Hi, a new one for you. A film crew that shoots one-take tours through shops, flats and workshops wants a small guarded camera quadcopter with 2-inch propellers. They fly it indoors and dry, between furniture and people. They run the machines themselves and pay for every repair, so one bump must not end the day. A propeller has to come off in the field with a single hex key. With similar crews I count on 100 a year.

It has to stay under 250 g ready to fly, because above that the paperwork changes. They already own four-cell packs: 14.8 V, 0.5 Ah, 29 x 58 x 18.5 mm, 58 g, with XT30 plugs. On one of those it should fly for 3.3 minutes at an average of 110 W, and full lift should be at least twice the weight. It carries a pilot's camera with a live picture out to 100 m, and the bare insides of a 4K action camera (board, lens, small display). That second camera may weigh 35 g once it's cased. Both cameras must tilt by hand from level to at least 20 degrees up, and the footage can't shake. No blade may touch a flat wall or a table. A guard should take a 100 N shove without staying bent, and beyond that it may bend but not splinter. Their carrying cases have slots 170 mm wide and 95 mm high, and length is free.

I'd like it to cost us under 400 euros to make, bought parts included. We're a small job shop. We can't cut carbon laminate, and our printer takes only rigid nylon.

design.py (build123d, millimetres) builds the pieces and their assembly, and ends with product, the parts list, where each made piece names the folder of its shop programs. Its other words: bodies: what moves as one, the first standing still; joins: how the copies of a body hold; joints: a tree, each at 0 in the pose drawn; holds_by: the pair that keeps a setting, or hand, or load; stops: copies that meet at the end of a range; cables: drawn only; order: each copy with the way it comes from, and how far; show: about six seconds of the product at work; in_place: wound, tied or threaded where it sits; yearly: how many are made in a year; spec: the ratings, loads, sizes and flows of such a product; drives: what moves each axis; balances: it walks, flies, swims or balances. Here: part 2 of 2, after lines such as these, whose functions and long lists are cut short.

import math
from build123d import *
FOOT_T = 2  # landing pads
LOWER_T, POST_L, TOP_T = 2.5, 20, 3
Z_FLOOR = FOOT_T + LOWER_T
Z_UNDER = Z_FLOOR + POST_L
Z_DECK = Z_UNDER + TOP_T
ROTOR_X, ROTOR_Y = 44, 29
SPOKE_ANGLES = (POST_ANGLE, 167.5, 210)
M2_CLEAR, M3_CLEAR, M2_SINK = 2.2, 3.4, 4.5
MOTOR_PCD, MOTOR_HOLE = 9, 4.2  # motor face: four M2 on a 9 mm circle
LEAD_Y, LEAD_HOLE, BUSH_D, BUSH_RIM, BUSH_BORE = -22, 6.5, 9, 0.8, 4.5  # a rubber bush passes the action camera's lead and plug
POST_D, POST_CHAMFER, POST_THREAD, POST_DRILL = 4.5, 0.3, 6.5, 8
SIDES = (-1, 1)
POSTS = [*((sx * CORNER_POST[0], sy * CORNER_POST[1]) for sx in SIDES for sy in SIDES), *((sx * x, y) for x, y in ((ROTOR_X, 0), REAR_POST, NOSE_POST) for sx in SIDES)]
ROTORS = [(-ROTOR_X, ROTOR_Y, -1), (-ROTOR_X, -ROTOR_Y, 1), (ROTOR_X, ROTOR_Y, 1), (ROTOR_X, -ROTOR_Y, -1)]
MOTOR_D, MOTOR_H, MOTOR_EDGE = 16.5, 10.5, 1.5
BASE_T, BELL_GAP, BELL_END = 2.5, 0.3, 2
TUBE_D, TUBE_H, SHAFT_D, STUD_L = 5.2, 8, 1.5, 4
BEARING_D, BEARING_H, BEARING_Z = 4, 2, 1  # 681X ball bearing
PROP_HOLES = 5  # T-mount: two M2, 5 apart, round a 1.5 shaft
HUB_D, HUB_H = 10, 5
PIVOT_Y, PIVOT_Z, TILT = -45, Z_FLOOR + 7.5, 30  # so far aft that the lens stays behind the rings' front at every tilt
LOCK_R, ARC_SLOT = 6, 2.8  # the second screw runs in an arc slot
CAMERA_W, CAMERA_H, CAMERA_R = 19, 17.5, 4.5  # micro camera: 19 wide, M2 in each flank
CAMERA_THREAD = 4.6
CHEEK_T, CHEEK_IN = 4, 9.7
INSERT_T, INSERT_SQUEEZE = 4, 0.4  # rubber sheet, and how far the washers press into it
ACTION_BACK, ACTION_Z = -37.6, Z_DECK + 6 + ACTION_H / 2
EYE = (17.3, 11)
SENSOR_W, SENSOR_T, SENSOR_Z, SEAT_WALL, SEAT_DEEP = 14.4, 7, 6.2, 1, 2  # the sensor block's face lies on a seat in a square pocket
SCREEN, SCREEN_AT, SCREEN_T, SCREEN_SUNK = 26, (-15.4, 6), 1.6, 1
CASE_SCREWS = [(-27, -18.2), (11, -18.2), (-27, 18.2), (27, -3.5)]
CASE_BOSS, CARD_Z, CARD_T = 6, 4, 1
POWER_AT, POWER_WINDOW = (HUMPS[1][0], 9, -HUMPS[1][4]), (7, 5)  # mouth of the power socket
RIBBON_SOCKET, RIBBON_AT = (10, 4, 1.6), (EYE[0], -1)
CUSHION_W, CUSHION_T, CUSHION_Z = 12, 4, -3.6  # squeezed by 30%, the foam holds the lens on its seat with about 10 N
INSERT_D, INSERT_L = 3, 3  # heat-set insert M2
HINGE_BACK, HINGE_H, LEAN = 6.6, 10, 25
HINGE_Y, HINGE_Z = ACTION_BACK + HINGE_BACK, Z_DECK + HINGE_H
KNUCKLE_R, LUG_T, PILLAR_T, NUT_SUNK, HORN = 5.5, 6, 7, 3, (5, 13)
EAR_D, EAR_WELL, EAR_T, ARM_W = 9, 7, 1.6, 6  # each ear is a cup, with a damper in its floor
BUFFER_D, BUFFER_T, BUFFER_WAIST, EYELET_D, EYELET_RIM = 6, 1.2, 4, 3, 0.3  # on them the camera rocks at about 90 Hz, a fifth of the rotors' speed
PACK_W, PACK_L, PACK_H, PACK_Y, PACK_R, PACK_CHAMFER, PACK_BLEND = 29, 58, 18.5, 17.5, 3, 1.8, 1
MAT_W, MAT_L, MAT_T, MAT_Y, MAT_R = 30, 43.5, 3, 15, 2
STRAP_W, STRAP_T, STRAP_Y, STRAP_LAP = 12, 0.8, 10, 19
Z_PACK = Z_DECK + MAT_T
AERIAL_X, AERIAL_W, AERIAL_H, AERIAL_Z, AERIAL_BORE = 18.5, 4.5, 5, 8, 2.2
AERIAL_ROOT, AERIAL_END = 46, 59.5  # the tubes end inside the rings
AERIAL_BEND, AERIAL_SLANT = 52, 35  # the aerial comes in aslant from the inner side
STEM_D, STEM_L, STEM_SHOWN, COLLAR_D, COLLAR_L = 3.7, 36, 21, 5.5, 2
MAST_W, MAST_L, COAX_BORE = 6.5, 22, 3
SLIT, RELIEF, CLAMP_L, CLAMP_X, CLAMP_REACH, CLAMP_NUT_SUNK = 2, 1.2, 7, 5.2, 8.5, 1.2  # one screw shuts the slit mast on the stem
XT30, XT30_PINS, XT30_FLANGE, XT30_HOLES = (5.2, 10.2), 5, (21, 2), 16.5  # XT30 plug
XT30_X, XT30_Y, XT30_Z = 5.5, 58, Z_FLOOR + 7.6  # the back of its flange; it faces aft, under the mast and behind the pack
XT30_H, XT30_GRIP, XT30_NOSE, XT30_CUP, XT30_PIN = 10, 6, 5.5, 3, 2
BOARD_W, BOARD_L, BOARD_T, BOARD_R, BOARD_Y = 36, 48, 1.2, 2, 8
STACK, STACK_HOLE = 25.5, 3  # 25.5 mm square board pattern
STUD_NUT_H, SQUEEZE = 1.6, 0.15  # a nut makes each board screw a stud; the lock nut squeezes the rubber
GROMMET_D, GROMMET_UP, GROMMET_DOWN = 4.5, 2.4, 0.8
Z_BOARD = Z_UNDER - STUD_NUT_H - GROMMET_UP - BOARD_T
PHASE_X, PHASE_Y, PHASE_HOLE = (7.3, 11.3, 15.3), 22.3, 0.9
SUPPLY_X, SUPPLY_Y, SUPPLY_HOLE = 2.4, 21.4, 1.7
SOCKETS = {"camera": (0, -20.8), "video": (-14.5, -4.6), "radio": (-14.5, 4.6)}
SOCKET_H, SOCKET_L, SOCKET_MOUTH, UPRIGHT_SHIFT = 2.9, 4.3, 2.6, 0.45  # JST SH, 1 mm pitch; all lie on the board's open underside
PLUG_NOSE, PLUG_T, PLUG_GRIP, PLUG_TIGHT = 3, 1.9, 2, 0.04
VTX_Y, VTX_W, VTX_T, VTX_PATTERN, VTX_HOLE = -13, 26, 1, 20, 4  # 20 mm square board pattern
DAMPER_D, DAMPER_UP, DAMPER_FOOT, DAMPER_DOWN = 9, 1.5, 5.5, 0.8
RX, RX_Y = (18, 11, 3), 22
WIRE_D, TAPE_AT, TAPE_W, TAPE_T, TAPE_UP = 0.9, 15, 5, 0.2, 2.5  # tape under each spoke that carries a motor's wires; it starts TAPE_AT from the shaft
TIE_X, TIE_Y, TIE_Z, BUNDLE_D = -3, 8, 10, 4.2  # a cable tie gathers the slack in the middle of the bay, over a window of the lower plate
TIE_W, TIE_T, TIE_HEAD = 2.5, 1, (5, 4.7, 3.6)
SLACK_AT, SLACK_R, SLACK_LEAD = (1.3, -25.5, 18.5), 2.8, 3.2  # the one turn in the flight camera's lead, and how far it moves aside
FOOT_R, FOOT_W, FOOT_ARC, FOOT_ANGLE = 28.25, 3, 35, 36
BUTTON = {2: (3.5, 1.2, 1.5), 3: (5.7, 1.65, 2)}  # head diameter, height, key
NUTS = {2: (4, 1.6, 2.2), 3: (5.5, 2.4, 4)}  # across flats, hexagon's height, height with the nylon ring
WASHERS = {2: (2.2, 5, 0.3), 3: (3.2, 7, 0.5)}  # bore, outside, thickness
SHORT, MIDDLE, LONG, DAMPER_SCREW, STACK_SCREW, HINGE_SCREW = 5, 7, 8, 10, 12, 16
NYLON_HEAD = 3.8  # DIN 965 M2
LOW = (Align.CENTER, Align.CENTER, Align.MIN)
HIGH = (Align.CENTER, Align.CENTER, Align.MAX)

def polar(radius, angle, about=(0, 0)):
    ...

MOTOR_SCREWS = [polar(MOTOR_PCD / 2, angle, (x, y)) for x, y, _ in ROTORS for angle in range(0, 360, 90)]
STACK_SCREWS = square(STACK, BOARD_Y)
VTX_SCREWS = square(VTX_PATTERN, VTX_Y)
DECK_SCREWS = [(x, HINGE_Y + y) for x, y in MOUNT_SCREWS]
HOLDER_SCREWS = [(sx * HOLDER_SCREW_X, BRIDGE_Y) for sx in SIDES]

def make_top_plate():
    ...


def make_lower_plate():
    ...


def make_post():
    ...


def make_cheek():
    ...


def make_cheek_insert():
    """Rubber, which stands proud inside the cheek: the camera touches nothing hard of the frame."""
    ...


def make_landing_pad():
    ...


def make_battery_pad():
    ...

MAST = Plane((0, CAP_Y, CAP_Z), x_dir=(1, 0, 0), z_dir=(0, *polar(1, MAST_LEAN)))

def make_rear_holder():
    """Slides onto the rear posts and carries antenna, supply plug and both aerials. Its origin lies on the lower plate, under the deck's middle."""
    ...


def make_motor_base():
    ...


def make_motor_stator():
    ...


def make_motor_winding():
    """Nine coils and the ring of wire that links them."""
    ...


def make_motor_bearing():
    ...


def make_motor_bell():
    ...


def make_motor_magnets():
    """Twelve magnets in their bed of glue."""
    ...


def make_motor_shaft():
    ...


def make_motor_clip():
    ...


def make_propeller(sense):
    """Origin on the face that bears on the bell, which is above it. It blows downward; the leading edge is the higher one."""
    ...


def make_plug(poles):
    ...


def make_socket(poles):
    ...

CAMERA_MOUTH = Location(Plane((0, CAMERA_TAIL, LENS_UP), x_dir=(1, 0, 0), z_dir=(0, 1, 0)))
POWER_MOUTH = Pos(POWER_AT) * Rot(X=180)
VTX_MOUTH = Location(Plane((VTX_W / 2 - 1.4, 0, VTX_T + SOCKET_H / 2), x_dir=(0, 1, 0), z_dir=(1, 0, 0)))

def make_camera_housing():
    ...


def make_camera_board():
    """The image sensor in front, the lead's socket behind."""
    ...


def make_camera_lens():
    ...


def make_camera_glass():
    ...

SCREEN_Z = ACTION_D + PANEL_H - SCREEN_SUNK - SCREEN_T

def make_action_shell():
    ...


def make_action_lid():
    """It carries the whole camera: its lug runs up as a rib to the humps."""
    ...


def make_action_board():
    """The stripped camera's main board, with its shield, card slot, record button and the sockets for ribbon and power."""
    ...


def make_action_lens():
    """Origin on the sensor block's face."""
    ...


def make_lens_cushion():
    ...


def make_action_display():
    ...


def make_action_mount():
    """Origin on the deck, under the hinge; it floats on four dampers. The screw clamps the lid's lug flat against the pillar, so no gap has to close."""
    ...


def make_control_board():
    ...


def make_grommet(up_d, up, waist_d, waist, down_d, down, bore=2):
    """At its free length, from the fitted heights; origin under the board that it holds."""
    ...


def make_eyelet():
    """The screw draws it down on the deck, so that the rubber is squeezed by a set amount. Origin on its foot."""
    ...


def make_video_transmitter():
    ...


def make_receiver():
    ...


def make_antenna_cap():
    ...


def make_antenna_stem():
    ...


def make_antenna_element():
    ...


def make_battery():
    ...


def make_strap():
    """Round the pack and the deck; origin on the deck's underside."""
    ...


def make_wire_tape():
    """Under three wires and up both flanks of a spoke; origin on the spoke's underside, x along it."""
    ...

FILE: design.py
def make_cable_tie():
    """Shut round the bundle, which runs along y, with its tail cut off."""
    with BuildPart() as tie:
        with Locations((-(BUNDLE_D + TIE_T) / 2, 0, -BUNDLE_D / 2)):
            Box(*TIE_HEAD, align=HIGH)
        fillet(tie.edges().filter_by(Axis.Z), TIE_T)
        with BuildSketch(Plane.XZ):
            Circle(BUNDLE_D / 2 + TIE_T)
            Rectangle(BUNDLE_D / 2 + TIE_T, BUNDLE_D / 2 + TIE_T, align=(Align.MAX, Align.MAX))
            Circle(BUNDLE_D / 2, mode=Mode.SUBTRACT)
        extrude(amount=TIE_W / 2, both=True)
    return tie.part


def xt30_sketch(less=0):
    with BuildSketch() as shape:
        Rectangle(XT30[0] - 2 * less, XT30[1] - 2 * less)
        chamfer(shape.vertices().group_by(Axis.Y)[0], 1.2)  # keys the plug: XT30 has minus at the bevelled side, plus at the square one
    return shape.sketch


def make_xt30_male():
    """Origin on the end that has the solder cups; the flange lies at its mouth."""
    outer, inner = xt30_sketch(), xt30_sketch(0.7)
    with BuildPart() as plug:
        extrude(outer, amount=XT30_H)
        with BuildSketch(Plane.XY.offset(XT30_H)):
            RectangleRounded(XT30[0], XT30_FLANGE[0], 2)
            with GridLocations(0, XT30_HOLES, 1, 2):
                Circle(M2_CLEAR / 2, mode=Mode.SUBTRACT)
        extrude(amount=-XT30_FLANGE[1])
        with BuildSketch(Plane.XY.offset(XT30_H)):
            add(inner)
        extrude(amount=-XT30_NOSE, mode=Mode.SUBTRACT)
        with GridLocations(0, XT30_PINS, 1, 2):
            Cylinder(XT30_PIN / 2, XT30_H - 1, align=LOW)
            Cylinder(XT30_PIN / 2 + 0.4, XT30_CUP, align=HIGH)
    return plug.part


def make_xt30_female():
    outer, inner = xt30_sketch(), xt30_sketch(0.75)
    with BuildPart() as plug:
        extrude(outer, amount=XT30_GRIP)
        extrude(inner, amount=0.2 - XT30_NOSE)
        with GridLocations(0, XT30_PINS, 1, 2):
            Cylinder(XT30_PIN / 2, XT30_NOSE, align=HIGH, mode=Mode.SUBTRACT)
            Cylinder(XT30_PIN / 2 + 0.4, XT30_GRIP + XT30_CUP, align=LOW)
    return plug.part


# ================================================================ Fasteners
def make_button_screw(d, length):
    head, high, key = BUTTON[d]
    with BuildPart() as screw:
        with BuildSketch(Plane.XZ):
            with BuildLine():
                Polyline((0.55 * key + 0.1, high), (0, high), (0, -length), (0.4 * d, -length), (d / 2, 0.1 * d - length), (d / 2, 0), (head / 2, 0), (head / 2, 0.25))
                RadiusArc((head / 2, 0.25), (0.55 * key + 0.1, high), -head * 0.6)
            make_face()
        revolve(axis=Axis.Z)
        with BuildSketch(Plane.XY.offset(high)):
            RegularPolygon(key / 2, 6, major_radius=False)
        extrude(amount=-0.7 * high, mode=Mode.SUBTRACT)
    return screw.part


def make_sunk_screw(length):
    with BuildPart() as screw:
        with BuildSketch(Plane.XZ):
            Polygon((0, 0), (0, -length), (0.8, -length), (1, 0.2 - length), (1, 1 - M2_SINK / 2), (M2_SINK / 2, 0), align=None)
        revolve(axis=Axis.Z)
        with BuildSketch():
            RegularPolygon(0.65, 6, major_radius=False)
        extrude(amount=-0.9, mode=Mode.SUBTRACT)
    return screw.part


def make_nylon_screw(length):
    with BuildPart() as screw:
        with BuildSketch(Plane.XZ):
            Polygon((0, 0), (0, -length), (0.8, -length), (1, 0.2 - length), (1, 1 - NYLON_HEAD / 2), (NYLON_HEAD / 2, 0), align=None)
        revolve(axis=Axis.Z)
        with BuildSketch():
            with PolarLocations(0, 2, angular_range=180):
                Rectangle(1.9, 0.5)  # cross recess
        extrude(amount=-0.8, mode=Mode.SUBTRACT)
    return screw.part


def make_nut(d, locking=True):
    flats, hexagon, high = NUTS[d]
    with BuildPart() as nut:
        with BuildSketch():
            RegularPolygon(flats / 2, 6, major_radius=False)
        extrude(amount=hexagon)
        if locking:
            Cylinder(0.475 * flats, high, align=LOW)
            chamfer(nut.edges().sort_by(Axis.Z)[-1], 0.3)
        Hole(d / 2)
    return nut.part


def make_washer(d):
    bore, outside, thick = WASHERS[d]
    with BuildPart() as washer:
        Cylinder(outside / 2, thick, align=LOW)
        Hole(bore / 2)
    return washer.part


def make_insert():
    with BuildPart() as insert:
        Cylinder(INSERT_D / 2, INSERT_L, align=HIGH)
        Hole(1)
    return insert.part


# ================================================================ Places
FLIP = Rot(X=180)
MOTORS = [Pos(x, y, Z_UNDER) * FLIP for x, y, _ in ROTORS]
HUBS = [Pos(x, y, Z_UNDER - MOTOR_H) for x, y, _ in ROTORS]
PIVOT = Pos(0, PIVOT_Y, PIVOT_Z)
ACTION = Location(Plane((0, ACTION_BACK, ACTION_Z), x_dir=(1, 0, 0), z_dir=(0, -1, 0)))
Z_VTX = Z_FLOOR + STUD_NUT_H + DAMPER_DOWN
CHEEK_SEATS = (-CHEEK_IN - CHEEK_T, CHEEK_IN)
INSERT_SEATS = (-CAMERA_W / 2 - INSERT_T, CAMERA_W / 2)
CAMERA_SCREWS = [PIVOT * Pos(sx * (CAMERA_W / 2 + INSERT_T - INSERT_SQUEEZE), 0, z) * Rot(Y=sx * 90) for sx in SIDES for z in (0, LOCK_R)]
FEET = [Pos(sx * ROTOR_X, sy * ROTOR_Y) * Rot(Z=sy * (90 - sx * (90 - FOOT_ANGLE))) for sx in SIDES for sy in SIDES]
WIRE_SPOKES = [SPOKE_ANGLES[1] if y > 0 else SPOKE_ANGLES[2] for _, y, _ in ROTORS]  # of each motor's spokes, the one nearest its pads on the board
TAPES = [Pos(x, y, Z_UNDER) * Rot(Z=math.copysign(1, y) * (angle if x > 0 else 180 - angle)) * Pos(X=TAPE_AT) for (x, y, _), angle in zip(ROTORS, WIRE_SPOKES)]
TIE = Vector(TIE_X, TIE_Y, TIE_Z)
VTX = Pos(0, VTX_Y, Z_VTX)
PANEL_FACE = Location(Plane((XT30_X, XT30_Y, XT30_Z), x_dir=(0, 0, 1), z_dir=(0, 1, 0)))
FLANGE_SCREWS = [PANEL_FACE * Pos(Y=sx * XT30_HOLES / 2) for sx in SIDES]
CLAMP = Location(MAST) * Pos(CLAMP_X, -MAST_W / 2, -STEM_SHOWN - CLAMP_L / 2) * Rot(X=90)
SIDE_MOUTH = Location(Plane((SOCKETS["camera"][0], BOARD_Y + SOCKETS["camera"][1] - SOCKET_MOUTH, Z_BOARD - SOCKET_H / 2), x_dir=(1, 0, 0), z_dir=(0, -1, 0)))
UPRIGHT_MOUTHS = [Pos(x - UPRIGHT_SHIFT, BOARD_Y + y, Z_BOARD - SOCKET_L) * Rot(Z=90) * FLIP for x, y in (SOCKETS["video"], SOCKETS["radio"])]

if __name__ == "__main__":
    post, cheek, cheek_insert, landing_pad = make_post(), make_cheek(), make_cheek_insert(), make_landing_pad()
    base, stator, winding, bearing = make_motor_base(), make_motor_stator(), make_motor_winding(), make_motor_bearing()
    bell, magnets, shaft, clip = make_motor_bell(), make_motor_magnets(), make_motor_shaft(), make_motor_clip()
    clockwise, anticlockwise = make_propeller(-1), make_propeller(1)
    grommet = make_grommet(GROMMET_D, GROMMET_UP, STACK_HOLE, BOARD_T, GROMMET_D, GROMMET_DOWN)
    damper = make_grommet(DAMPER_D, DAMPER_UP, VTX_HOLE, VTX_T, DAMPER_FOOT, DAMPER_DOWN)
    buffer, eyelet = make_grommet(BUFFER_D, BUFFER_T, BUFFER_WAIST, EAR_T, BUFFER_D, BUFFER_T, EYELET_D), make_eyelet()
    upright_socket, signal_plug = make_socket(4), make_plug(4)
    short, middle, long = make_button_screw(2, SHORT), make_button_screw(2, MIDDLE), make_button_screw(2, LONG)
    nut, stud_nut, washer, insert = make_nut(2), make_nut(2, locking=False), make_washer(2), make_insert()
    stack_screw, damper_screw, wire_tape = make_sunk_screw(STACK_SCREW), make_nylon_screw(DAMPER_SCREW), make_wire_tape()
    assembly = Compound(children=[
        Pos(Z=Z_UNDER) * make_top_plate(),  # Top plate-1
        Pos(Z=FOOT_T) * make_lower_plate(),  # Lower plate-1
        *[Pos(x, y, Z_FLOOR) * post for x, y in POSTS],  # Post
        *[Pos(x, y, Z_DECK) * middle for x, y in POSTS],  # Post screw
        *[Pos(x, y, FOOT_T) * FLIP * middle for x, y in POSTS],  # Post screw
        *[place * landing_pad for place in FEET],  # Landing pad
        *[place * base for place in MOTORS],  # Motor base
        *[place * stator for place in MOTORS],  # Motor stator
        *[place * winding for place in MOTORS],  # Motor winding
        *[place * Pos(Z=z) * bearing for place in MOTORS for z in (BEARING_Z, TUBE_H - BEARING_H)],  # Motor bearing
        *[place * bell for place in MOTORS],  # Motor bell
        *[place * magnets for place in MOTORS],  # Motor magnets
        *[place * shaft for place in MOTORS],  # Motor shaft
        *[place * clip for place in MOTORS],  # Motor clip
        *[Pos(x, y, Z_DECK) * short for x, y in MOTOR_SCREWS],  # Motor screw
        *[place * clockwise for place, rotor in zip(HUBS, ROTORS) if rotor[2] < 0],  # Propeller CW
        *[place * anticlockwise for place, rotor in zip(HUBS, ROTORS) if rotor[2] > 0],  # Propeller CCW
        *[place * Pos(sx * PROP_HOLES / 2, 0, -HUB_H) * FLIP * middle for place in HUBS for sx in SIDES],  # Propeller screw
        *[PIVOT * Location(Plane.YZ.offset(x)) * cheek for x in CHEEK_SEATS],  # Camera cheek
        *[PIVOT * Location(Plane.YZ.offset(x)) * cheek_insert for x in INSERT_SEATS],  # Cheek insert
        PIVOT * make_camera_housing(),  # Flight camera housing-1
        PIVOT * make_camera_board(),  # Flight camera board-1
        PIVOT * make_camera_lens(),  # Flight camera lens-1
        PIVOT * make_camera_glass(),  # Flight camera glass-1
        PIVOT * CAMERA_MOUTH * make_plug(3),  # Flight camera plug-1
        *[place * washer for place in CAMERA_SCREWS],  # Camera washer
        *[place * Pos(Z=WASHERS[2][2]) * long for place in CAMERA_SCREWS],  # Camera screw
        Pos(0, LEAD_Y, Z_UNDER) * make_grommet(BUSH_D, BUSH_RIM, LEAD_HOLE, TOP_T, BUSH_D, BUSH_RIM, BUSH_BORE),  # Cable bush-1
        Pos(0, HINGE_Y, Z_DECK) * make_action_mount(),  # Action camera mount-1
        *[Pos(x, y, Z_DECK + BUFFER_T) * buffer for x, y in DECK_SCREWS],  # Mount damper
        *[Pos(x, y, Z_DECK) * eyelet for x, y in DECK_SCREWS],  # Damper eyelet
        *[Pos(x, y, Z_DECK + 2 * BUFFER_T + EAR_T + EYELET_RIM) * long for x, y in DECK_SCREWS],  # Mount screw
        Pos(LUG_T, HINGE_Y, HINGE_Z) * Rot(Y=90) * make_washer(3),  # Hinge washer-1
        Pos(LUG_T + WASHERS[3][2], HINGE_Y, HINGE_Z) * Rot(Y=90) * make_button_screw(3, HINGE_SCREW),  # Hinge screw-1
        Pos(NUT_SUNK - PILLAR_T, HINGE_Y, HINGE_Z) * Rot(Y=-90) * Rot(Z=90) * make_nut(3),  # Hinge nut-1
        ACTION * make_action_shell(),  # Action camera shell-1
        ACTION * make_action_lid(),  # Action camera lid-1
        ACTION * make_action_board(),  # Action camera board-1
        ACTION * Pos(*EYE, SENSOR_Z) * make_action_lens(),  # Action camera lens-1
        ACTION * Pos(*EYE, CUSHION_Z) * make_lens_cushion(),  # Lens cushion-1
        ACTION * make_action_display(),  # Action camera display-1
        ACTION * POWER_MOUTH * make_plug(2),  # Action camera plug-1
        *[ACTION * Pos(x, y, CARD_Z + CARD_T) * FLIP * insert for x, y in CASE_SCREWS],  # Threaded insert
        *[ACTION * Pos(x, y) * FLIP * long for x, y in CASE_SCREWS],  # Lid screw
        Pos(0, BOARD_Y, Z_BOARD) * make_control_board(),  # Control board-1
        SIDE_MOUTH * make_socket(5),  # Side socket-1
        SIDE_MOUTH * make_plug(5),  # Harness plug-1
        *[place * upright_socket for place in UPRIGHT_MOUTHS],  # Upright socket
        *[place * signal_plug for place in (*UPRIGHT_MOUTHS, VTX * VTX_MOUTH)],  # Signal plug
        *[Pos(x, y, Z_BOARD) * grommet for x, y in STACK_SCREWS],  # Board grommet
        *[Pos(x, y, Z_DECK) * stack_screw for x, y in STACK_SCREWS],  # Stack screw
        *[Pos(x, y, Z_UNDER) * FLIP * stud_nut for x, y in STACK_SCREWS],  # Stud nut
        *[Pos(x, y, Z_BOARD - GROMMET_DOWN) * FLIP * nut for x, y in STACK_SCREWS],  # Lock nut
        VTX * make_video_transmitter(),  # Video transmitter-1
        *[Pos(x, y, Z_VTX) * damper for x, y in VTX_SCREWS],  # Damper
        *[Pos(x, y, FOOT_T + (M2_SINK - NYLON_HEAD) / 2) * FLIP * damper_screw for x, y in VTX_SCREWS],  # Damper screw
        *[Pos(x, y, z) * stud_nut for z in (Z_FLOOR, Z_VTX + VTX_T + DAMPER_UP) for x, y in VTX_SCREWS],  # Damper nut
        Pos(0, RX_Y, Z_FLOOR) * make_receiver(),  # Radio receiver-1
        Pos(Z=Z_FLOOR) * make_rear_holder(),  # Rear holder-1
        *[Pos(x, y, Z_UNDER) * insert for x, y in HOLDER_SCREWS],  # Threaded insert
        *[Pos(x, y, Z_DECK) * middle for x, y in HOLDER_SCREWS],  # Holder screw
        *[place * insert for place in FLANGE_SCREWS],  # Threaded insert
        *[place * Pos(Z=XT30_FLANGE[1]) * short for place in FLANGE_SCREWS],  # Flange screw
        CLAMP * middle,  # Clamp screw-1
        CLAMP * Pos(Z=CLAMP_NUT_SUNK - MAST_W - STUD_NUT_H) * Rot(Z=90) * stud_nut,  # Clamp nut-1
        Location(MAST) * make_antenna_cap(),  # Antenna cap-1
        Location(MAST) * make_antenna_stem(),  # Antenna stem-1
        Location(MAST) * make_antenna_element(),  # Antenna element-1
        PANEL_FACE * Pos(Z=XT30_FLANGE[1] - XT30_H) * make_xt30_male(),  # Supply plug-1
        PANEL_FACE * Pos(Z=XT30_FLANGE[1]) * make_xt30_female(),  # Battery plug-1
        Pos(0, MAT_Y, Z_DECK) * make_battery_pad(),  # Battery pad-1
        Pos(0, PACK_Y, Z_PACK) * make_battery(),  # Battery-1
        Pos(0, STRAP_Y, Z_UNDER) * make_strap(),  # Battery strap-1
        *[place * wire_tape for place in TAPES],  # Wire tape
        Pos(TIE) * Rot(Z=90) * make_cable_tie(),  # Cable tie-1
    ])


# ================================================================ Product
def copies(name, first, last):
    return [f"{name}-{k}" for k in range(first, last + 1)]


def thread(male, d, start, end):
    return {"male": male, "d": d, "pitch": {2: 0.4, 3: 0.5}[d], "from": list(start), "to": list(end)}


def button(length):
    return {"bought": f"button head socket screw M2x{length}, 12.9, with nylon patch", "material": "steel", "finish": "blackened steel", "threads": [thread(True, 2, (0, 0, 0), (0, 0, -length))]}


def part_of(unit, material, finish, grams, **more):
    return {"bought": unit, "material": material, "finish": finish, "grams": grams, **more}


def lead(d, finish, *stations):
    """Each station: a point and the way that the lead runs there, on the frame unless a body is named first."""
    return {"d": d, "finish": finish, "through": [[s[0], list(s[1]), list(s[2])] if len(s) == 3 else ["frame", list(s[0]), list(s[1])] for s in stations]}


MOTOR = "brushless outrunner motor 1303.5, 5500 KV, 4S, 8 A, shaft 1.5"
FLIGHT_CAMERA = "FPV micro camera 19 mm, analogue, 5 V 0.6 W"
ANTENNA = "5.8 GHz circularly polarised antenna on a flexible stem, with U.FL lead"
PLATE, NYLON, IVORY = "#2b2c2e anodised aluminium", "#232427 plastic", "#d9d4c4 plastic"
BLACK, RED, YELLOW, GREEN = "black rubber", "#a82420 rubber", "#c9a526 rubber", "#2f7040 rubber"
UP, DOWN, FORE, AFT, LEFT, RIGHT = (0, 0, 1), (0, 0, -1), (0, -1, 0), (0, 1, 0), (1, 0, 0), (-1, 0, 0)
PROPELLERS = ["Propeller CW-1", "Propeller CCW-1", "Propeller CCW-2", "Propeller CW-2"]
ROTOR_NAMES = [f"rotor {k}" for k in range(1, 5)]
BELLS = [[f"Motor {part}-{k}" for part in ("bell", "magnets", "shaft", "clip")] for k in range(1, 5)]
STATORS = [[*(f"Motor {part}-{k}" for part in ("base", "stator", "winding")), *copies("Motor bearing", 2 * k - 1, 2 * k)] for k in range(1, 5)]
CAMERA_PARTS = ["Flight camera housing-1", "Flight camera board-1", "Flight camera lens-1", "Flight camera glass-1"]
BOARD_SOCKETS = ["Side socket-1", "Upright socket-1", "Upright socket-2"]
ANTENNA_PARTS = ["Antenna stem-1", "Antenna cap-1", "Antenna element-1"]


def step(put, way, travel):
    return {"put": [put] if isinstance(put, str) else put, "from": list(way), "travel": travel}


def motor_leads():
    """Three wires a motor: taped under a spoke, down past the board's edge and up into its holes, so that they are put in and soldered on its open face."""
    leads, bend = [], 2.7
    for (x, y, _), angle in zip(ROTORS, WIRE_SPOKES):
        sx, sy = math.copysign(1, x), math.copysign(1, y)
        along = (sx * polar(1, angle)[0], sy * polar(1, angle)[1], 0)
        for k, pad_x in enumerate(PHASE_X):
            beside = polar(k - 1, angle + 90, (ROTOR_X, ROTOR_Y))
            (x0, y0), *taped = (polar(reach, angle, beside) for reach in (MOTOR_D / 2, TAPE_AT, TAPE_AT + TAPE_W))
            pad_y, aside = BOARD_Y + sy * PHASE_Y, sy * (len(PHASE_X) - k)
            leads.append(lead(WIRE_D, BLACK,
                              ((sx * x0, sy * y0, Z_UNDER - 1.6), along), *(((sx * x1, sy * y1, Z_UNDER - 0.5), along) for x1, y1 in taped),
                              ((sx * (BOARD_W / 2 + bend + 0.5), pad_y + aside, Z_BOARD + 0.5), DOWN), ((sx * (pad_x + bend), pad_y + 0.7 * aside, Z_BOARD - bend), (-sx, -0.2 * sy, 0)),
                              ((sx * pad_x, pad_y, Z_BOARD), UP)))
    return leads


def supply_leads():
    """18 AWG: from the craft's plug forward and up into the board, and from the pack in a bow round the mast, long enough for the pack to slide aft."""
    leads, bend = [], Z_BOARD - XT30_Z
    front, rear = XT30_Y + XT30_FLANGE[1] - XT30_H - XT30_CUP, XT30_Y + XT30_FLANGE[1] + XT30_GRIP + XT30_CUP
    for side, finish in ((1, RED), (-1, BLACK)):
        x = XT30_X + side * XT30_PINS / 2
        pad = Vector(side * SUPPLY_X, BOARD_Y + SUPPLY_Y)
        way = (pad - Vector(x, front - bend / 2)).normalized()
        leads.append(lead(2.2, finish, ((x, front, XT30_Z), FORE), (pad - way * bend + (0, 0, XT30_Z), way), ((pad.X, pad.Y, Z_BOARD), UP)))
        leads.append(lead(2.2, finish, ((x, rear, XT30_Z), AFT), ((XT30_X + 7 + 1.5 * side, rear + bend, XT30_Z + 10), (0.2, 0, 1)),
                          ((XT30_X + 6 + 1.3 * side, rear - 6, Z_PACK + 7), (-0.2, -1, 0.4)), ((XT30_X + 3 + 1.3 * side, PACK_Y + PACK_L / 2, Z_PACK + PACK_H / 2), FORE)))
    return leads


def harness(colours, *stations):
    """30 AWG cores side by side at the 1 mm pitch of JST SH. Each station ends in the direction in which they are ranged."""
    return [lead(0.7, colour, *((*body, Vector(point) + Vector(across) * (k - (len(colours) - 1) / 2), way) for *body, point, way, across in stations)) for k, colour in enumerate(colours)]


def aerial(sx):
    """From the receiver out at the tail, and from there aslant into its tube, which is done once the frame is shut."""
    slant, bend = Vector(polar(1, 90 - sx * AERIAL_SLANT)), Vector(sx * AERIAL_X, AERIAL_BEND, Z_FLOOR + AERIAL_Z)
    return lead(0.8, BLACK, ((sx * 6.5, RX_Y + RX[1] / 2, Z_FLOOR + RX[2] / 2), AFT), ((sx * 6.8, 39, Z_FLOOR + 3), AFT), (bend - slant * 9.5 - (0, 0, 2.5), (sx, 0.7, 0.6)),
                (bend - slant * 5, slant), (bend - slant * 1.5, slant), (bend + (0, 1.5), AFT), ((sx * AERIAL_X, AERIAL_END - 1, bend.Z), AFT))


def tail(mouth, along=0):
    """Where the wires leave the plug that is in this socket."""
    return tuple((mouth * Pos(along, 0, PLUG_GRIP)).position)


def slack_turn():
    """Stations of the turn in the flight camera's lead: it comes in forward at the bottom, and leaves so."""
    return [(Vector(SLACK_AT) + (SLACK_LEAD * angle / 360, *polar(SLACK_R, -90 - angle)), (0.2, *polar(1, 180 - angle)), LEFT) for angle in range(0, 361, 45)]


def in_tie(y, z):
    """Where a lead enters the cable tie and where it leaves it, from right to left."""
    return [TIE + (sx * TIE_W / 2, y, z) for sx in SIDES]


def in_action(x, y, z):
    return x, ACTION_BACK - z, ACTION_Z + y


product = {
    "name": "2-inch cinewhoop FPV quadcopter",
    "yearly": 100,
    "pieces": {
        "Top plate": {"folder": "top_plate", "material": "aluminium 7075-T6", "finish": PLATE, "threads": [thread(False, 2, (x, y, TOP_T), (x, y, 0)) for x, y in DECK_SCREWS]},
        "Lower plate": {"folder": "lower_plate", "material": "aluminium 7075-T6", "finish": PLATE},
        "Camera cheek": {"folder": "camera_cheek", "material": "aluminium 7075-T6", "finish": PLATE},
        "Post": {"folder": "post", "material": "aluminium 6061-T6", "finish": "#3a3b3e anodised aluminium", "threads": [thread(False, 2, (0, 0, 0), (0, 0, POST_THREAD)), thread(False, 2, (0, 0, POST_L), (0, 0, POST_L - POST_THREAD))]},
        "Landing pad": {"folder": "landing_pad", "material": "foam", "finish": "black foam"},
        "Lens cushion": {"folder": "lens_cushion", "material": "foam", "finish": "black foam"},
        "Battery pad": {"folder": "battery_pad", "material": "foam", "finish": "black foam"},
        "Cheek insert": {"folder": "cheek_insert", "material": "rubber EPDM", "finish": BLACK},
        # Such holders and mounts are printed in TPU. The shop prints nylon, so screws hold the holder and rubber carries the mount
        "Rear holder": {"folder": "rear_holder", "material": "PA12", "finish": NYLON},
        "Action camera mount": {"folder": "action_mount", "material": "PA12", "finish": NYLON},
        "Action camera shell": {"folder": "action_shell", "material": "PA12", "finish": NYLON},
        "Action camera lid": {"folder": "action_lid", "material": "PA12", "finish": NYLON},
        "Control board": {"folder": "control_board", "material": "FR4", "finish": "black plastic"},
        "Motor base": part_of(MOTOR, "aluminium 7075", "#3a3b3e anodised aluminium", 1.1, threads=[thread(False, 2, (*polar(MOTOR_PCD / 2, a), 0), (*polar(MOTOR_PCD / 2, a), BASE_T)) for a in range(0, 360, 90)]),
        "Motor stator": part_of(MOTOR, "electrical steel", "steel", 1.3),
        "Motor winding": part_of(MOTOR, "copper", "copper", 1.0),
        "Motor bearing": part_of(MOTOR, "bearing steel", "steel", 0.12),
        "Motor bell": part_of(MOTOR, "aluminium and steel", "#3a3b3e anodised aluminium", 1.7, threads=[thread(False, 2, (sx * PROP_HOLES / 2, 0, MOTOR_H), (sx * PROP_HOLES / 2, 0, MOTOR_H - BELL_END)) for sx in SIDES]),
        "Motor magnets": part_of(MOTOR, "neodymium", "nickel", 0.9),
        "Motor shaft": part_of(MOTOR, "stainless steel", "steel", 0.2),
        "Motor clip": part_of(MOTOR, "spring steel", "steel", 0.01),
        "Propeller CW": part_of("propeller 2 x 2.4 inch, four blades, clockwise, T-mount", "PC", "clear", 0.9),
        "Propeller CCW": part_of("propeller 2 x 2.4 inch, four blades, anticlockwise, T-mount", "PC", "clear", 0.9),
        "Flight camera housing": part_of(FLIGHT_CAMERA, "ABS", "#303134 plastic", 1.8, threads=[thread(False, 2, (sx * CAMERA_W / 2, 0, z), (sx * (CAMERA_W / 2 - CAMERA_THREAD), 0, z)) for sx in SIDES for z in (0, LOCK_R)]),
        "Flight camera board": part_of(FLIGHT_CAMERA, "FR4", "#1d4a35 plastic", 0.6),
        "Flight camera lens": part_of(FLIGHT_CAMERA, "aluminium", "steel", 3.2),
        "Flight camera glass": part_of(FLIGHT_CAMERA, "glass", "#55575b paint", 0.4),
        "Action camera board": part_of("main board of a stripped 4K action camera, 2S to 6S input, 5 W", "FR4", "#1d4a35 plastic", 9),
        "Action camera lens": part_of("lens and sensor module of the action camera, 133 degrees across the corners, on a ribbon", "aluminium and glass", "#1d1e21 plastic", 5.5),
        "Action camera display": part_of("status display of the action camera, 25.6 x 25.6, on a ribbon", "glass", "#1d1e21 paint", 1.8),
        "Video transmitter": part_of("5.8 GHz video transmitter 400 mW, 20 x 20 mount, 5 V 2 W", "FR4", "#34363a plastic", 3.5),
        "Radio receiver": part_of("2.4 GHz diversity radio receiver in heat-shrink, on foam tape, 5 V 0.4 W", "FR4", "black plastic", 1.2),
        "Antenna cap": part_of(ANTENNA, "PC", "chrome", 1.3),
        "Antenna stem": part_of(ANTENNA, "flexible coaxial cable in a polyurethane sleeve", BLACK, 1.2),
        "Antenna element": part_of(ANTENNA, "FR4", "copper", 0.2),
        "Battery": part_of("lithium polymer battery pack 4S 14.8 V 0.5 Ah 7.4 Wh, 95 C", "lithium polymer cells in foil", "#737371 aluminium", 58),
        "Battery plug": part_of("XT30 female plug on the battery's leads, 15 A lasting, 30 A peak", "PA6", "#d8a820 plastic", 0.9),
        "Supply plug": part_of("XT30 male panel plug with a flange for two M2 screws, 15 A lasting, 30 A peak", "PA6", "#d8a820 plastic", 0.95),
        "Side socket": part_of("JST SH socket SM05B-SRSS-TB, 5 poles, side entry, 1 A", "PA6", IVORY, 0.09),
        "Upright socket": part_of("JST SH socket BM04B-SRSS-TB, 4 poles, top entry, 1 A", "PA6", IVORY, 0.08),

        **{name: part_of(f"JST SH plug SHR-0{poles}V-S-B, {poles} poles, 1 A", "PBT", IVORY, 0.01 * poles)
           for name, poles in (("Action camera plug", 2), ("Flight camera plug", 3), ("Signal plug", 4), ("Harness plug", 5))},
        "Battery strap": part_of("hook and loop battery strap 12 x 130, rubberised webbing", "fabric", "#4a4b4d fabric", 1.0),
        "Wire tape": part_of("self-adhesive cloth tape 5 x 0.2, cut 12 long", "fabric", "black fabric", 0.02),
        "Cable tie": part_of("miniature nylon tie, 2.5 wide, pulled shut and cut flush", "PA6", "black plastic", 0.15),
        "Board grommet": part_of("silicone stack grommet M2 for a 3 mm hole", "silicone", "black rubber", 0.07),
        "Damper": part_of("silicone damping grommet M2 for a 4 mm hole", "silicone", "black rubber", 0.2),
        "Mount damper": part_of("round servo grommet 6 x 4.4 for a 4 mm hole, silicone 30 Shore A", "silicone", "black rubber", 0.08),
        "Damper eyelet": part_of("brass eyelet 3 x 4 for a servo grommet, bore 2.2", "brass", "brass", 0.17),
        "Cable bush": part_of("rubber cable grommet for a 6.5 mm hole in 3 mm sheet, bore 4.5", "rubber EPDM", BLACK, 0.17),
        "Post screw": button(MIDDLE),
        "Holder screw": button(MIDDLE),
        "Flange screw": button(SHORT),
        "Clamp screw": button(MIDDLE),
        "Camera screw": button(LONG),
        "Mount screw": button(LONG),
        "Lid screw": button(LONG),
        "Motor screw": button(SHORT),
        "Propeller screw": button(MIDDLE),
        "Stack screw": {"bought": f"ISO10642 M2x{STACK_SCREW}", "finish": "blackened steel"},
        "Damper screw": {"bought": f"nylon countersunk screw M2x{DAMPER_SCREW}, DIN 965", "material": "PA6", "finish": "black plastic", "threads": [thread(True, 2, (0, 0, 1 - NYLON_HEAD / 2), (0, 0, -DAMPER_SCREW))]},
        "Damper nut": {"bought": "nylon nut M2, DIN 934", "material": "PA6", "finish": "black plastic", "threads": [thread(False, 2, (0, 0, 0), (0, 0, STUD_NUT_H))]},  # locked with a drop of neutral silicone
        "Hinge screw": {"bought": f"ISO7380 M3x{HINGE_SCREW}", "finish": "blackened steel"},
        "Hinge washer": {"bought": "ISO7089 M3", "finish": "blackened steel"},
        "Hinge nut": {"bought": "ISO10511 M3", "finish": "blackened steel"},
        "Camera washer": {"bought": "ISO7089 M2", "finish": "blackened steel"},
        "Stud nut": {"bought": "ISO4032 M2", "finish": "blackened steel"},  # set with thread lock
        "Clamp nut": {"bought": "ISO4032 M2", "finish": "blackened steel"},
        "Lock nut": {"bought": "ISO10511 M2", "finish": "blackened steel"},  # the studs stand 3 above its seat, so that makes 2.8 high lock too
        "Threaded insert": {"bought": f"INSERT M2x{INSERT_L}"},
    },
    "bodies": {
        "frame": ["Top plate-1"],
        **{name: [*BELLS[k], PROPELLERS[k], *copies("Propeller screw", 2 * k + 1, 2 * k + 2)] for k, name in enumerate(ROTOR_NAMES)},
        "flight camera": [*CAMERA_PARTS, "Flight camera plug-1", *copies("Camera washer", 1, 4), *copies("Camera screw", 1, 4)],
        "action camera": [*(f"Action camera {part}-1" for part in ("shell", "lid", "board", "lens", "display", "plug")), "Lens cushion-1", *copies("Threaded insert", 1, 4), *copies("Lid screw", 1, 4)],
    },
    "joins": [
        *[[pad, "Lower plate-1", "glue"] for pad in copies("Landing pad", 1, 4)],  # all foam is self-adhesive
        *[[f"Cheek insert-{k}", f"Camera cheek-{k}", "glue"] for k in (1, 2)],
        # The knurled inserts are melted in, and drawn plain at the hole's size
        *[[brass, "Action camera shell-1", "press"] for brass in copies("Threaded insert", 1, 4)],
        *[[brass, "Rear holder-1", "press"] for brass in copies("Threaded insert", 5, 8)],
        ["Action camera display-1", "Action camera shell-1", "glue"],
        ["Lens cushion-1", "Action camera lid-1", "glue"],
        ["Radio receiver-1", "Lower plate-1", "glue"],  # foam tape
        ["Antenna stem-1", "Rear holder-1", "clamp"],
        *[[body, "Control board-1", "solder"] for body in BOARD_SOCKETS],
        # Plugs hold by sprung contacts that a hand pulls apart
        ["Battery plug-1", "Supply plug-1", "press"],
        ["Harness plug-1", "Side socket-1", "press"],
        *[[f"Signal plug-{k}", f"Upright socket-{k}", "press"] for k in (1, 2)],
        ["Signal plug-3", "Video transmitter-1", "press"],
        *[[f"{camera} plug-1", f"{camera} board-1", "press"] for camera in ("Flight camera", "Action camera")],
        ["Battery pad-1", "Top plate-1", "glue"],
        *[[tape, "Top plate-1", "glue"] for tape in copies("Wire tape", 1, 4)],
        ["Battery strap-1", "Battery-1", "tie"],  # drawn tight and closed by hook and loop
        ["Battery strap-1", "Top plate-1", "tie"],
    ],
    "joints": [
        *[{"name": name, "type": "hinge", "on": "frame", "moves": name, "at": [x, y, Z_UNDER - MOTOR_H / 2], "axis": [0, 0, sense]} for name, (x, y, sense) in zip(ROTOR_NAMES, ROTORS)],
        {"name": "flight camera tilt", "type": "hinge", "on": "frame", "moves": "flight camera", "at": [0, PIVOT_Y, PIVOT_Z], "axis": RIGHT, "range": [0, TILT], "holds_by": ["Cheek insert-1", "Flight camera housing-1"]},
        {"name": "action camera tilt", "type": "hinge", "on": "frame", "moves": "action camera", "at": [0, HINGE_Y, HINGE_Z], "axis": RIGHT, "range": [0, LEAN], "holds_by": ["Action camera mount-1", "Action camera lid-1"]},
    ],
    "stops": [
        # The arc slot ends some 4 degrees past each end of the range, so that the cut's scatter can't shorten it
        *[{"joint": "flight camera tilt", "at": at, "between": ["Camera screw-2", "Cheek insert-1"]} for at in (0, TILT)],
        {"joint": "action camera tilt", "at": 0, "between": ["Action camera shell-1", "Action camera mount-1"]},
        {"joint": "action camera tilt", "at": LEAN, "between": ["Action camera lid-1", "Action camera mount-1"]},
    ],
    # Direct drive: 1.74 mN m an ampere, 4 A lasting. The controller must be set to limit its output to 80%, which gives
    # 48,000 rpm, 7 A and 1.8 N a rotor; unlimited, the motors would draw 9 A. The craft hovers at 29,000 rpm.
    "drives": [{"joint": name, "by": [f"Motor stator-{k}", f"Motor bell-{k}"], "rated": 0.007, "peak": 0.012, "speed": 48000 * 6, "brake": False} for k, name in enumerate(ROTOR_NAMES, 1)],
    "balances": True,
    # Rails:
    #   VBAT  battery, 14.8 V (16.8 full), 6 A in a hover and 25 A at the limit, by XT30 and 18 AWG leads to the board's J1
    #   +10V  the board's regulator, 0.1 A, for the four gate drivers and their 24 gates (25 mA)
    #   +5V   the board's step-down converter, 2 A;  +3V3  the board's regulator, 0.5 A, for its processors and the motion sensor
    # Loads:
    #   motors 1 to 4      one three-phase bridge each on the board (M1 to M4), three 26 AWG wires, 7 A peak; sensorless, braked by the bridge
    #   flight camera      +5V, 0.12 A, and video into the overlay chip: J3, poles 1 to 3
    #   video transmitter  +5V, 0.4 A, video and control: J4, four wires; coaxial lead to the antenna
    #   radio receiver     +5V, 0.08 A, and serial line: J5, four wires; two aerials in the holder's tubes
    #   action camera      VBAT through the 1.5 A fuse F1, 0.35 A: J3, poles 4 and 5; ribbons from its board to sensor and display
    # There is no stop button: the radio's arming switch or a lost signal stops the bridges, and the XT30 plug isolates.
    # As is usual on such craft, pack and bridges have no fuse or protection chip: the pack is charged elsewhere, and the board measures its volts and amperes.
    # The motors' wires are soldered, as on all such craft of four cells: no plug small enough bears their 7 A.
    # The U.FL plug of the antenna and the pack's balance lead are not drawn
    "cables": [
        *motor_leads(),
        *supply_leads(),
        # The flight camera's lead has a turn of slack, so that it is plugged in front of the nose; it is too short to reach a propeller.
        *harness((YELLOW, BLACK, RED), (tail(SIDE_MOUTH, 1), FORE, LEFT), *slack_turn(),
                 ("flight camera", tail(PIVOT * CAMERA_MOUTH), FORE, LEFT)),
        *harness((RED, BLACK), ("action camera", tail(ACTION * POWER_MOUTH), AFT, LEFT), ("action camera", in_action(POWER_AT[0], POWER_AT[1] - 5, POWER_AT[2] - 7.5), (0, 0.3, -1), LEFT),
                 ((0, -20, HINGE_Z + 6), DOWN, LEFT), ((0, LEAD_Y, Z_DECK), DOWN, LEFT), ((-0.5, LEAD_Y, Z_UNDER - 2), DOWN, LEFT), (tail(SIDE_MOUTH, -1.5), AFT, LEFT)),
        # Video, radio and coaxial leads go the long way round the bay: they are plugged with the lower plate lying 35 or more away, and tied together once the frame is shut.
        *harness((GREEN, YELLOW, BLACK, RED), (tail(UPRIGHT_MOUTHS[0]), DOWN, AFT), *((point, LEFT, AFT) for point in in_tie(0, 0)), ((11, 4.5, 9), (1, -0.5, 0), (0.4, 0.9, 0)),
                 ((18.5, -7.5, 9), FORE, LEFT), (tail(VTX * VTX_MOUTH), RIGHT, FORE)),
        *harness((GREEN, YELLOW, BLACK, RED), (tail(UPRIGHT_MOUTHS[1]), DOWN, AFT), *((point, LEFT, AFT) for point in in_tie(0, -0.8)), ((9, 11, 6.5), (1, 0.4, -0.2), AFT), ((15.7, 17.3, 6), AFT, RIGHT),
                 ((11, RX_Y, 6), RIGHT, FORE), ((RX[0] / 2, RX_Y, Z_FLOOR + RX[2] / 2), RIGHT, FORE)),
        lead(0.2, "#b07a2a plastic", ("action camera", in_action(EYE[0], EYE[1] - SENSOR_W / 2, CARD_Z - 2), DOWN), ("action camera", in_action(EYE[0], RIBBON_AT[1] + RIBBON_SOCKET[1] / 2, CARD_Z - 1), DOWN)),
        lead(0.3, "#b07a2a plastic", ("action camera", in_action(*SCREEN_AT, SCREEN_Z), AFT), ("action camera", in_action(SCREEN_AT[0] - 4, SCREEN_AT[1], SCREEN_Z - 3.2), RIGHT),
             ("action camera", in_action(SCREEN_AT[0] - 8, SCREEN_AT[1], CARD_Z + CARD_T), AFT)),
        lead(1.1, BLACK, ((2, VTX_Y + VTX_W / 2 - 1.5, Z_VTX + VTX_T + 1.4), AFT), ((2, 3.6, 10.3), (0, 1, 0.2)), ((0.9, 6.3, 10.8), (-1, 1, 0.2)), *((point, RIGHT) for point in in_tie(-0.6, 1)[::-1]),
             ((-10, 13, 10.7), AFT), ((-3.3, 19.2, 10.3), LEFT), ((3.7, 13.8, 10.7), FORE), *((point, RIGHT) for point in in_tie(0.6, 1)[::-1]),
             ((-10, 14.5, 12.7), AFT), ((-7, 24, 13.5), (0.2, 1, 0)), ((-5, 34, Z_FLOOR + 10), (0.3, 1, 0.4)),
             (tuple(MAST.from_local_coords((0, 0, -STEM_SHOWN - MAST_L - 2))), tuple(MAST.z_dir)), (tuple(MAST.from_local_coords((0, 0, -STEM_L))), tuple(MAST.z_dir))),
        *[aerial(sx) for sx in SIDES],
    ],
    "order": [
        {"put": ["Top plate-1"]},
        step("Cable bush-1", UP, 8),
        *[step(fixed + turning, DOWN, 20) for fixed, turning in zip(STATORS, BELLS)],
        step(copies("Motor screw", 1, 16), UP, 10),
        step(copies("Stack screw", 1, 4), UP, 16),
        step(copies("Stud nut", 1, 4), DOWN, 12),
        {"group": "board", "steps": [{"put": ["Control board-1"]}, step(BOARD_SOCKETS, DOWN, 8), step(copies("Board grommet", 1, 4), UP, 8), step("Harness plug-1", FORE, 8)]},
        step("@board", DOWN, 20),
        step(copies("Lock nut", 1, 4), DOWN, 8),  # now the wires of motors and supply plug are soldered, all from below
        step(copies("Wire tape", 1, 4), DOWN, 8),
        step(copies("Post", 1, len(POSTS)), DOWN, 10),
        step(copies("Post screw", 1, len(POSTS)), UP, 12),
        {"group": "tail", "steps": [{"put": ["Rear holder-1"]}, step(copies("Threaded insert", 5, 6), UP, 6), step(copies("Threaded insert", 7, 8), AFT, 6),
                                    step(ANTENNA_PARTS, tuple(MAST.z_dir), 25), step("Clamp nut-1", tuple(MAST.y_dir), 4), step("Clamp screw-1", tuple(-MAST.y_dir), 10)]},
        step("@tail", DOWN, 45),
        step(copies("Holder screw", 1, 2), UP, 10),
        step("Supply plug-1", DOWN, 15),
        step(copies("Flange screw", 1, 2), AFT, 8),
        step(copies("Camera cheek", 1, 2), DOWN, 10),
        {"group": "video", "steps": [{"put": ["Video transmitter-1"]}, step(copies("Damper", 1, 4), UP, 8)]},
        {"group": "floor", "steps": [{"put": ["Lower plate-1"]}, step(copies("Damper screw", 1, 4), DOWN, 14), step(copies("Damper nut", 1, 4), UP, 10),
                                     step("@video", UP, 14), step(copies("Damper nut", 5, 8), UP, 8), step("Radio receiver-1", UP, 10)]},
        step(copies("Signal plug", 1, 2), DOWN, 8),  # with the antenna's plug, while the bay is open and the lower plate lies beside it
        step("@floor", DOWN, 25),
        step(copies("Post screw", len(POSTS) + 1, 2 * len(POSTS)), DOWN, 12),
        step("Signal plug-3", LEFT, 8),  # through the open side
        {"put": ["Cable tie-1"], "in_place": "tied"},  # through the lower plate's middle window
        step(copies("Landing pad", 1, 4), DOWN, 6),
        {"group": "flight camera", "steps": [{"put": CAMERA_PARTS}, step("Flight camera plug-1", AFT, 6)]},
        step("@flight camera", FORE, 25),
        # The inserts are glued once they bear on the camera, so its width sets their places.
        *[step(put, way, 12) for k, way in ((1, RIGHT), (2, LEFT)) for put in (f"Cheek insert-{k}", copies("Camera washer", 2 * k - 1, 2 * k), copies("Camera screw", 2 * k - 1, 2 * k))],
        step(PROPELLERS, DOWN, 20),
        step(copies("Propeller screw", 1, 8), DOWN, 15),
        {"group": "mount", "steps": [{"put": ["Action camera mount-1"]}, step(copies("Mount damper", 1, 4), UP, 8), step(copies("Damper eyelet", 1, 4), UP, 8)]},
        step("@mount", UP, 20),
        step(copies("Mount screw", 1, 4), UP, 12),
        {"group": "lid", "steps": [{"put": ["Action camera lid-1"]}, step("Lens cushion-1", FORE, 12)]},
        {"group": "action camera", "steps": [
            {"put": ["Action camera shell-1"]},
            step(copies("Threaded insert", 1, 4), AFT, 12),
            step("Action camera display-1", FORE, 8),
            step("Action camera board-1", AFT, 20),
            step("Action camera lens-1", AFT, 20),
            step("@lid", AFT, 15),
            step(copies("Lid screw", 1, 4), AFT, 12)]},
        step("@action camera", UP, 25),
        step("Hinge nut-1", RIGHT, 8),
        step("Hinge washer-1", LEFT, 8),
        step("Hinge screw-1", LEFT, 25),
        step("Action camera plug-1", AFT, 8),
        step("Battery pad-1", UP, 10),
        step("Battery-1", UP, 25),
        {"put": ["Battery strap-1"], "in_place": "threaded"},
        step("Battery plug-1", AFT, 15),
    ],
    "show": [
        {"move": {"flight camera tilt": 25, "action camera tilt": 20}, "seconds": 1},
        {"move": {name: 360 for name in ROTOR_NAMES}, "seconds": 1},
        {"move": {name: 3240 for name in ROTOR_NAMES}, "seconds": 3, "steady": True},
        {"move": {**{name: 3600 for name in ROTOR_NAMES}, "flight camera tilt": 0, "action camera tilt": 0}, "seconds": 1},
    ],
    "spec": {"grams": 240, "size": [152.5, None, 79], "volts": 14.8, "watts": 110, "run_hours": 0.055},
}
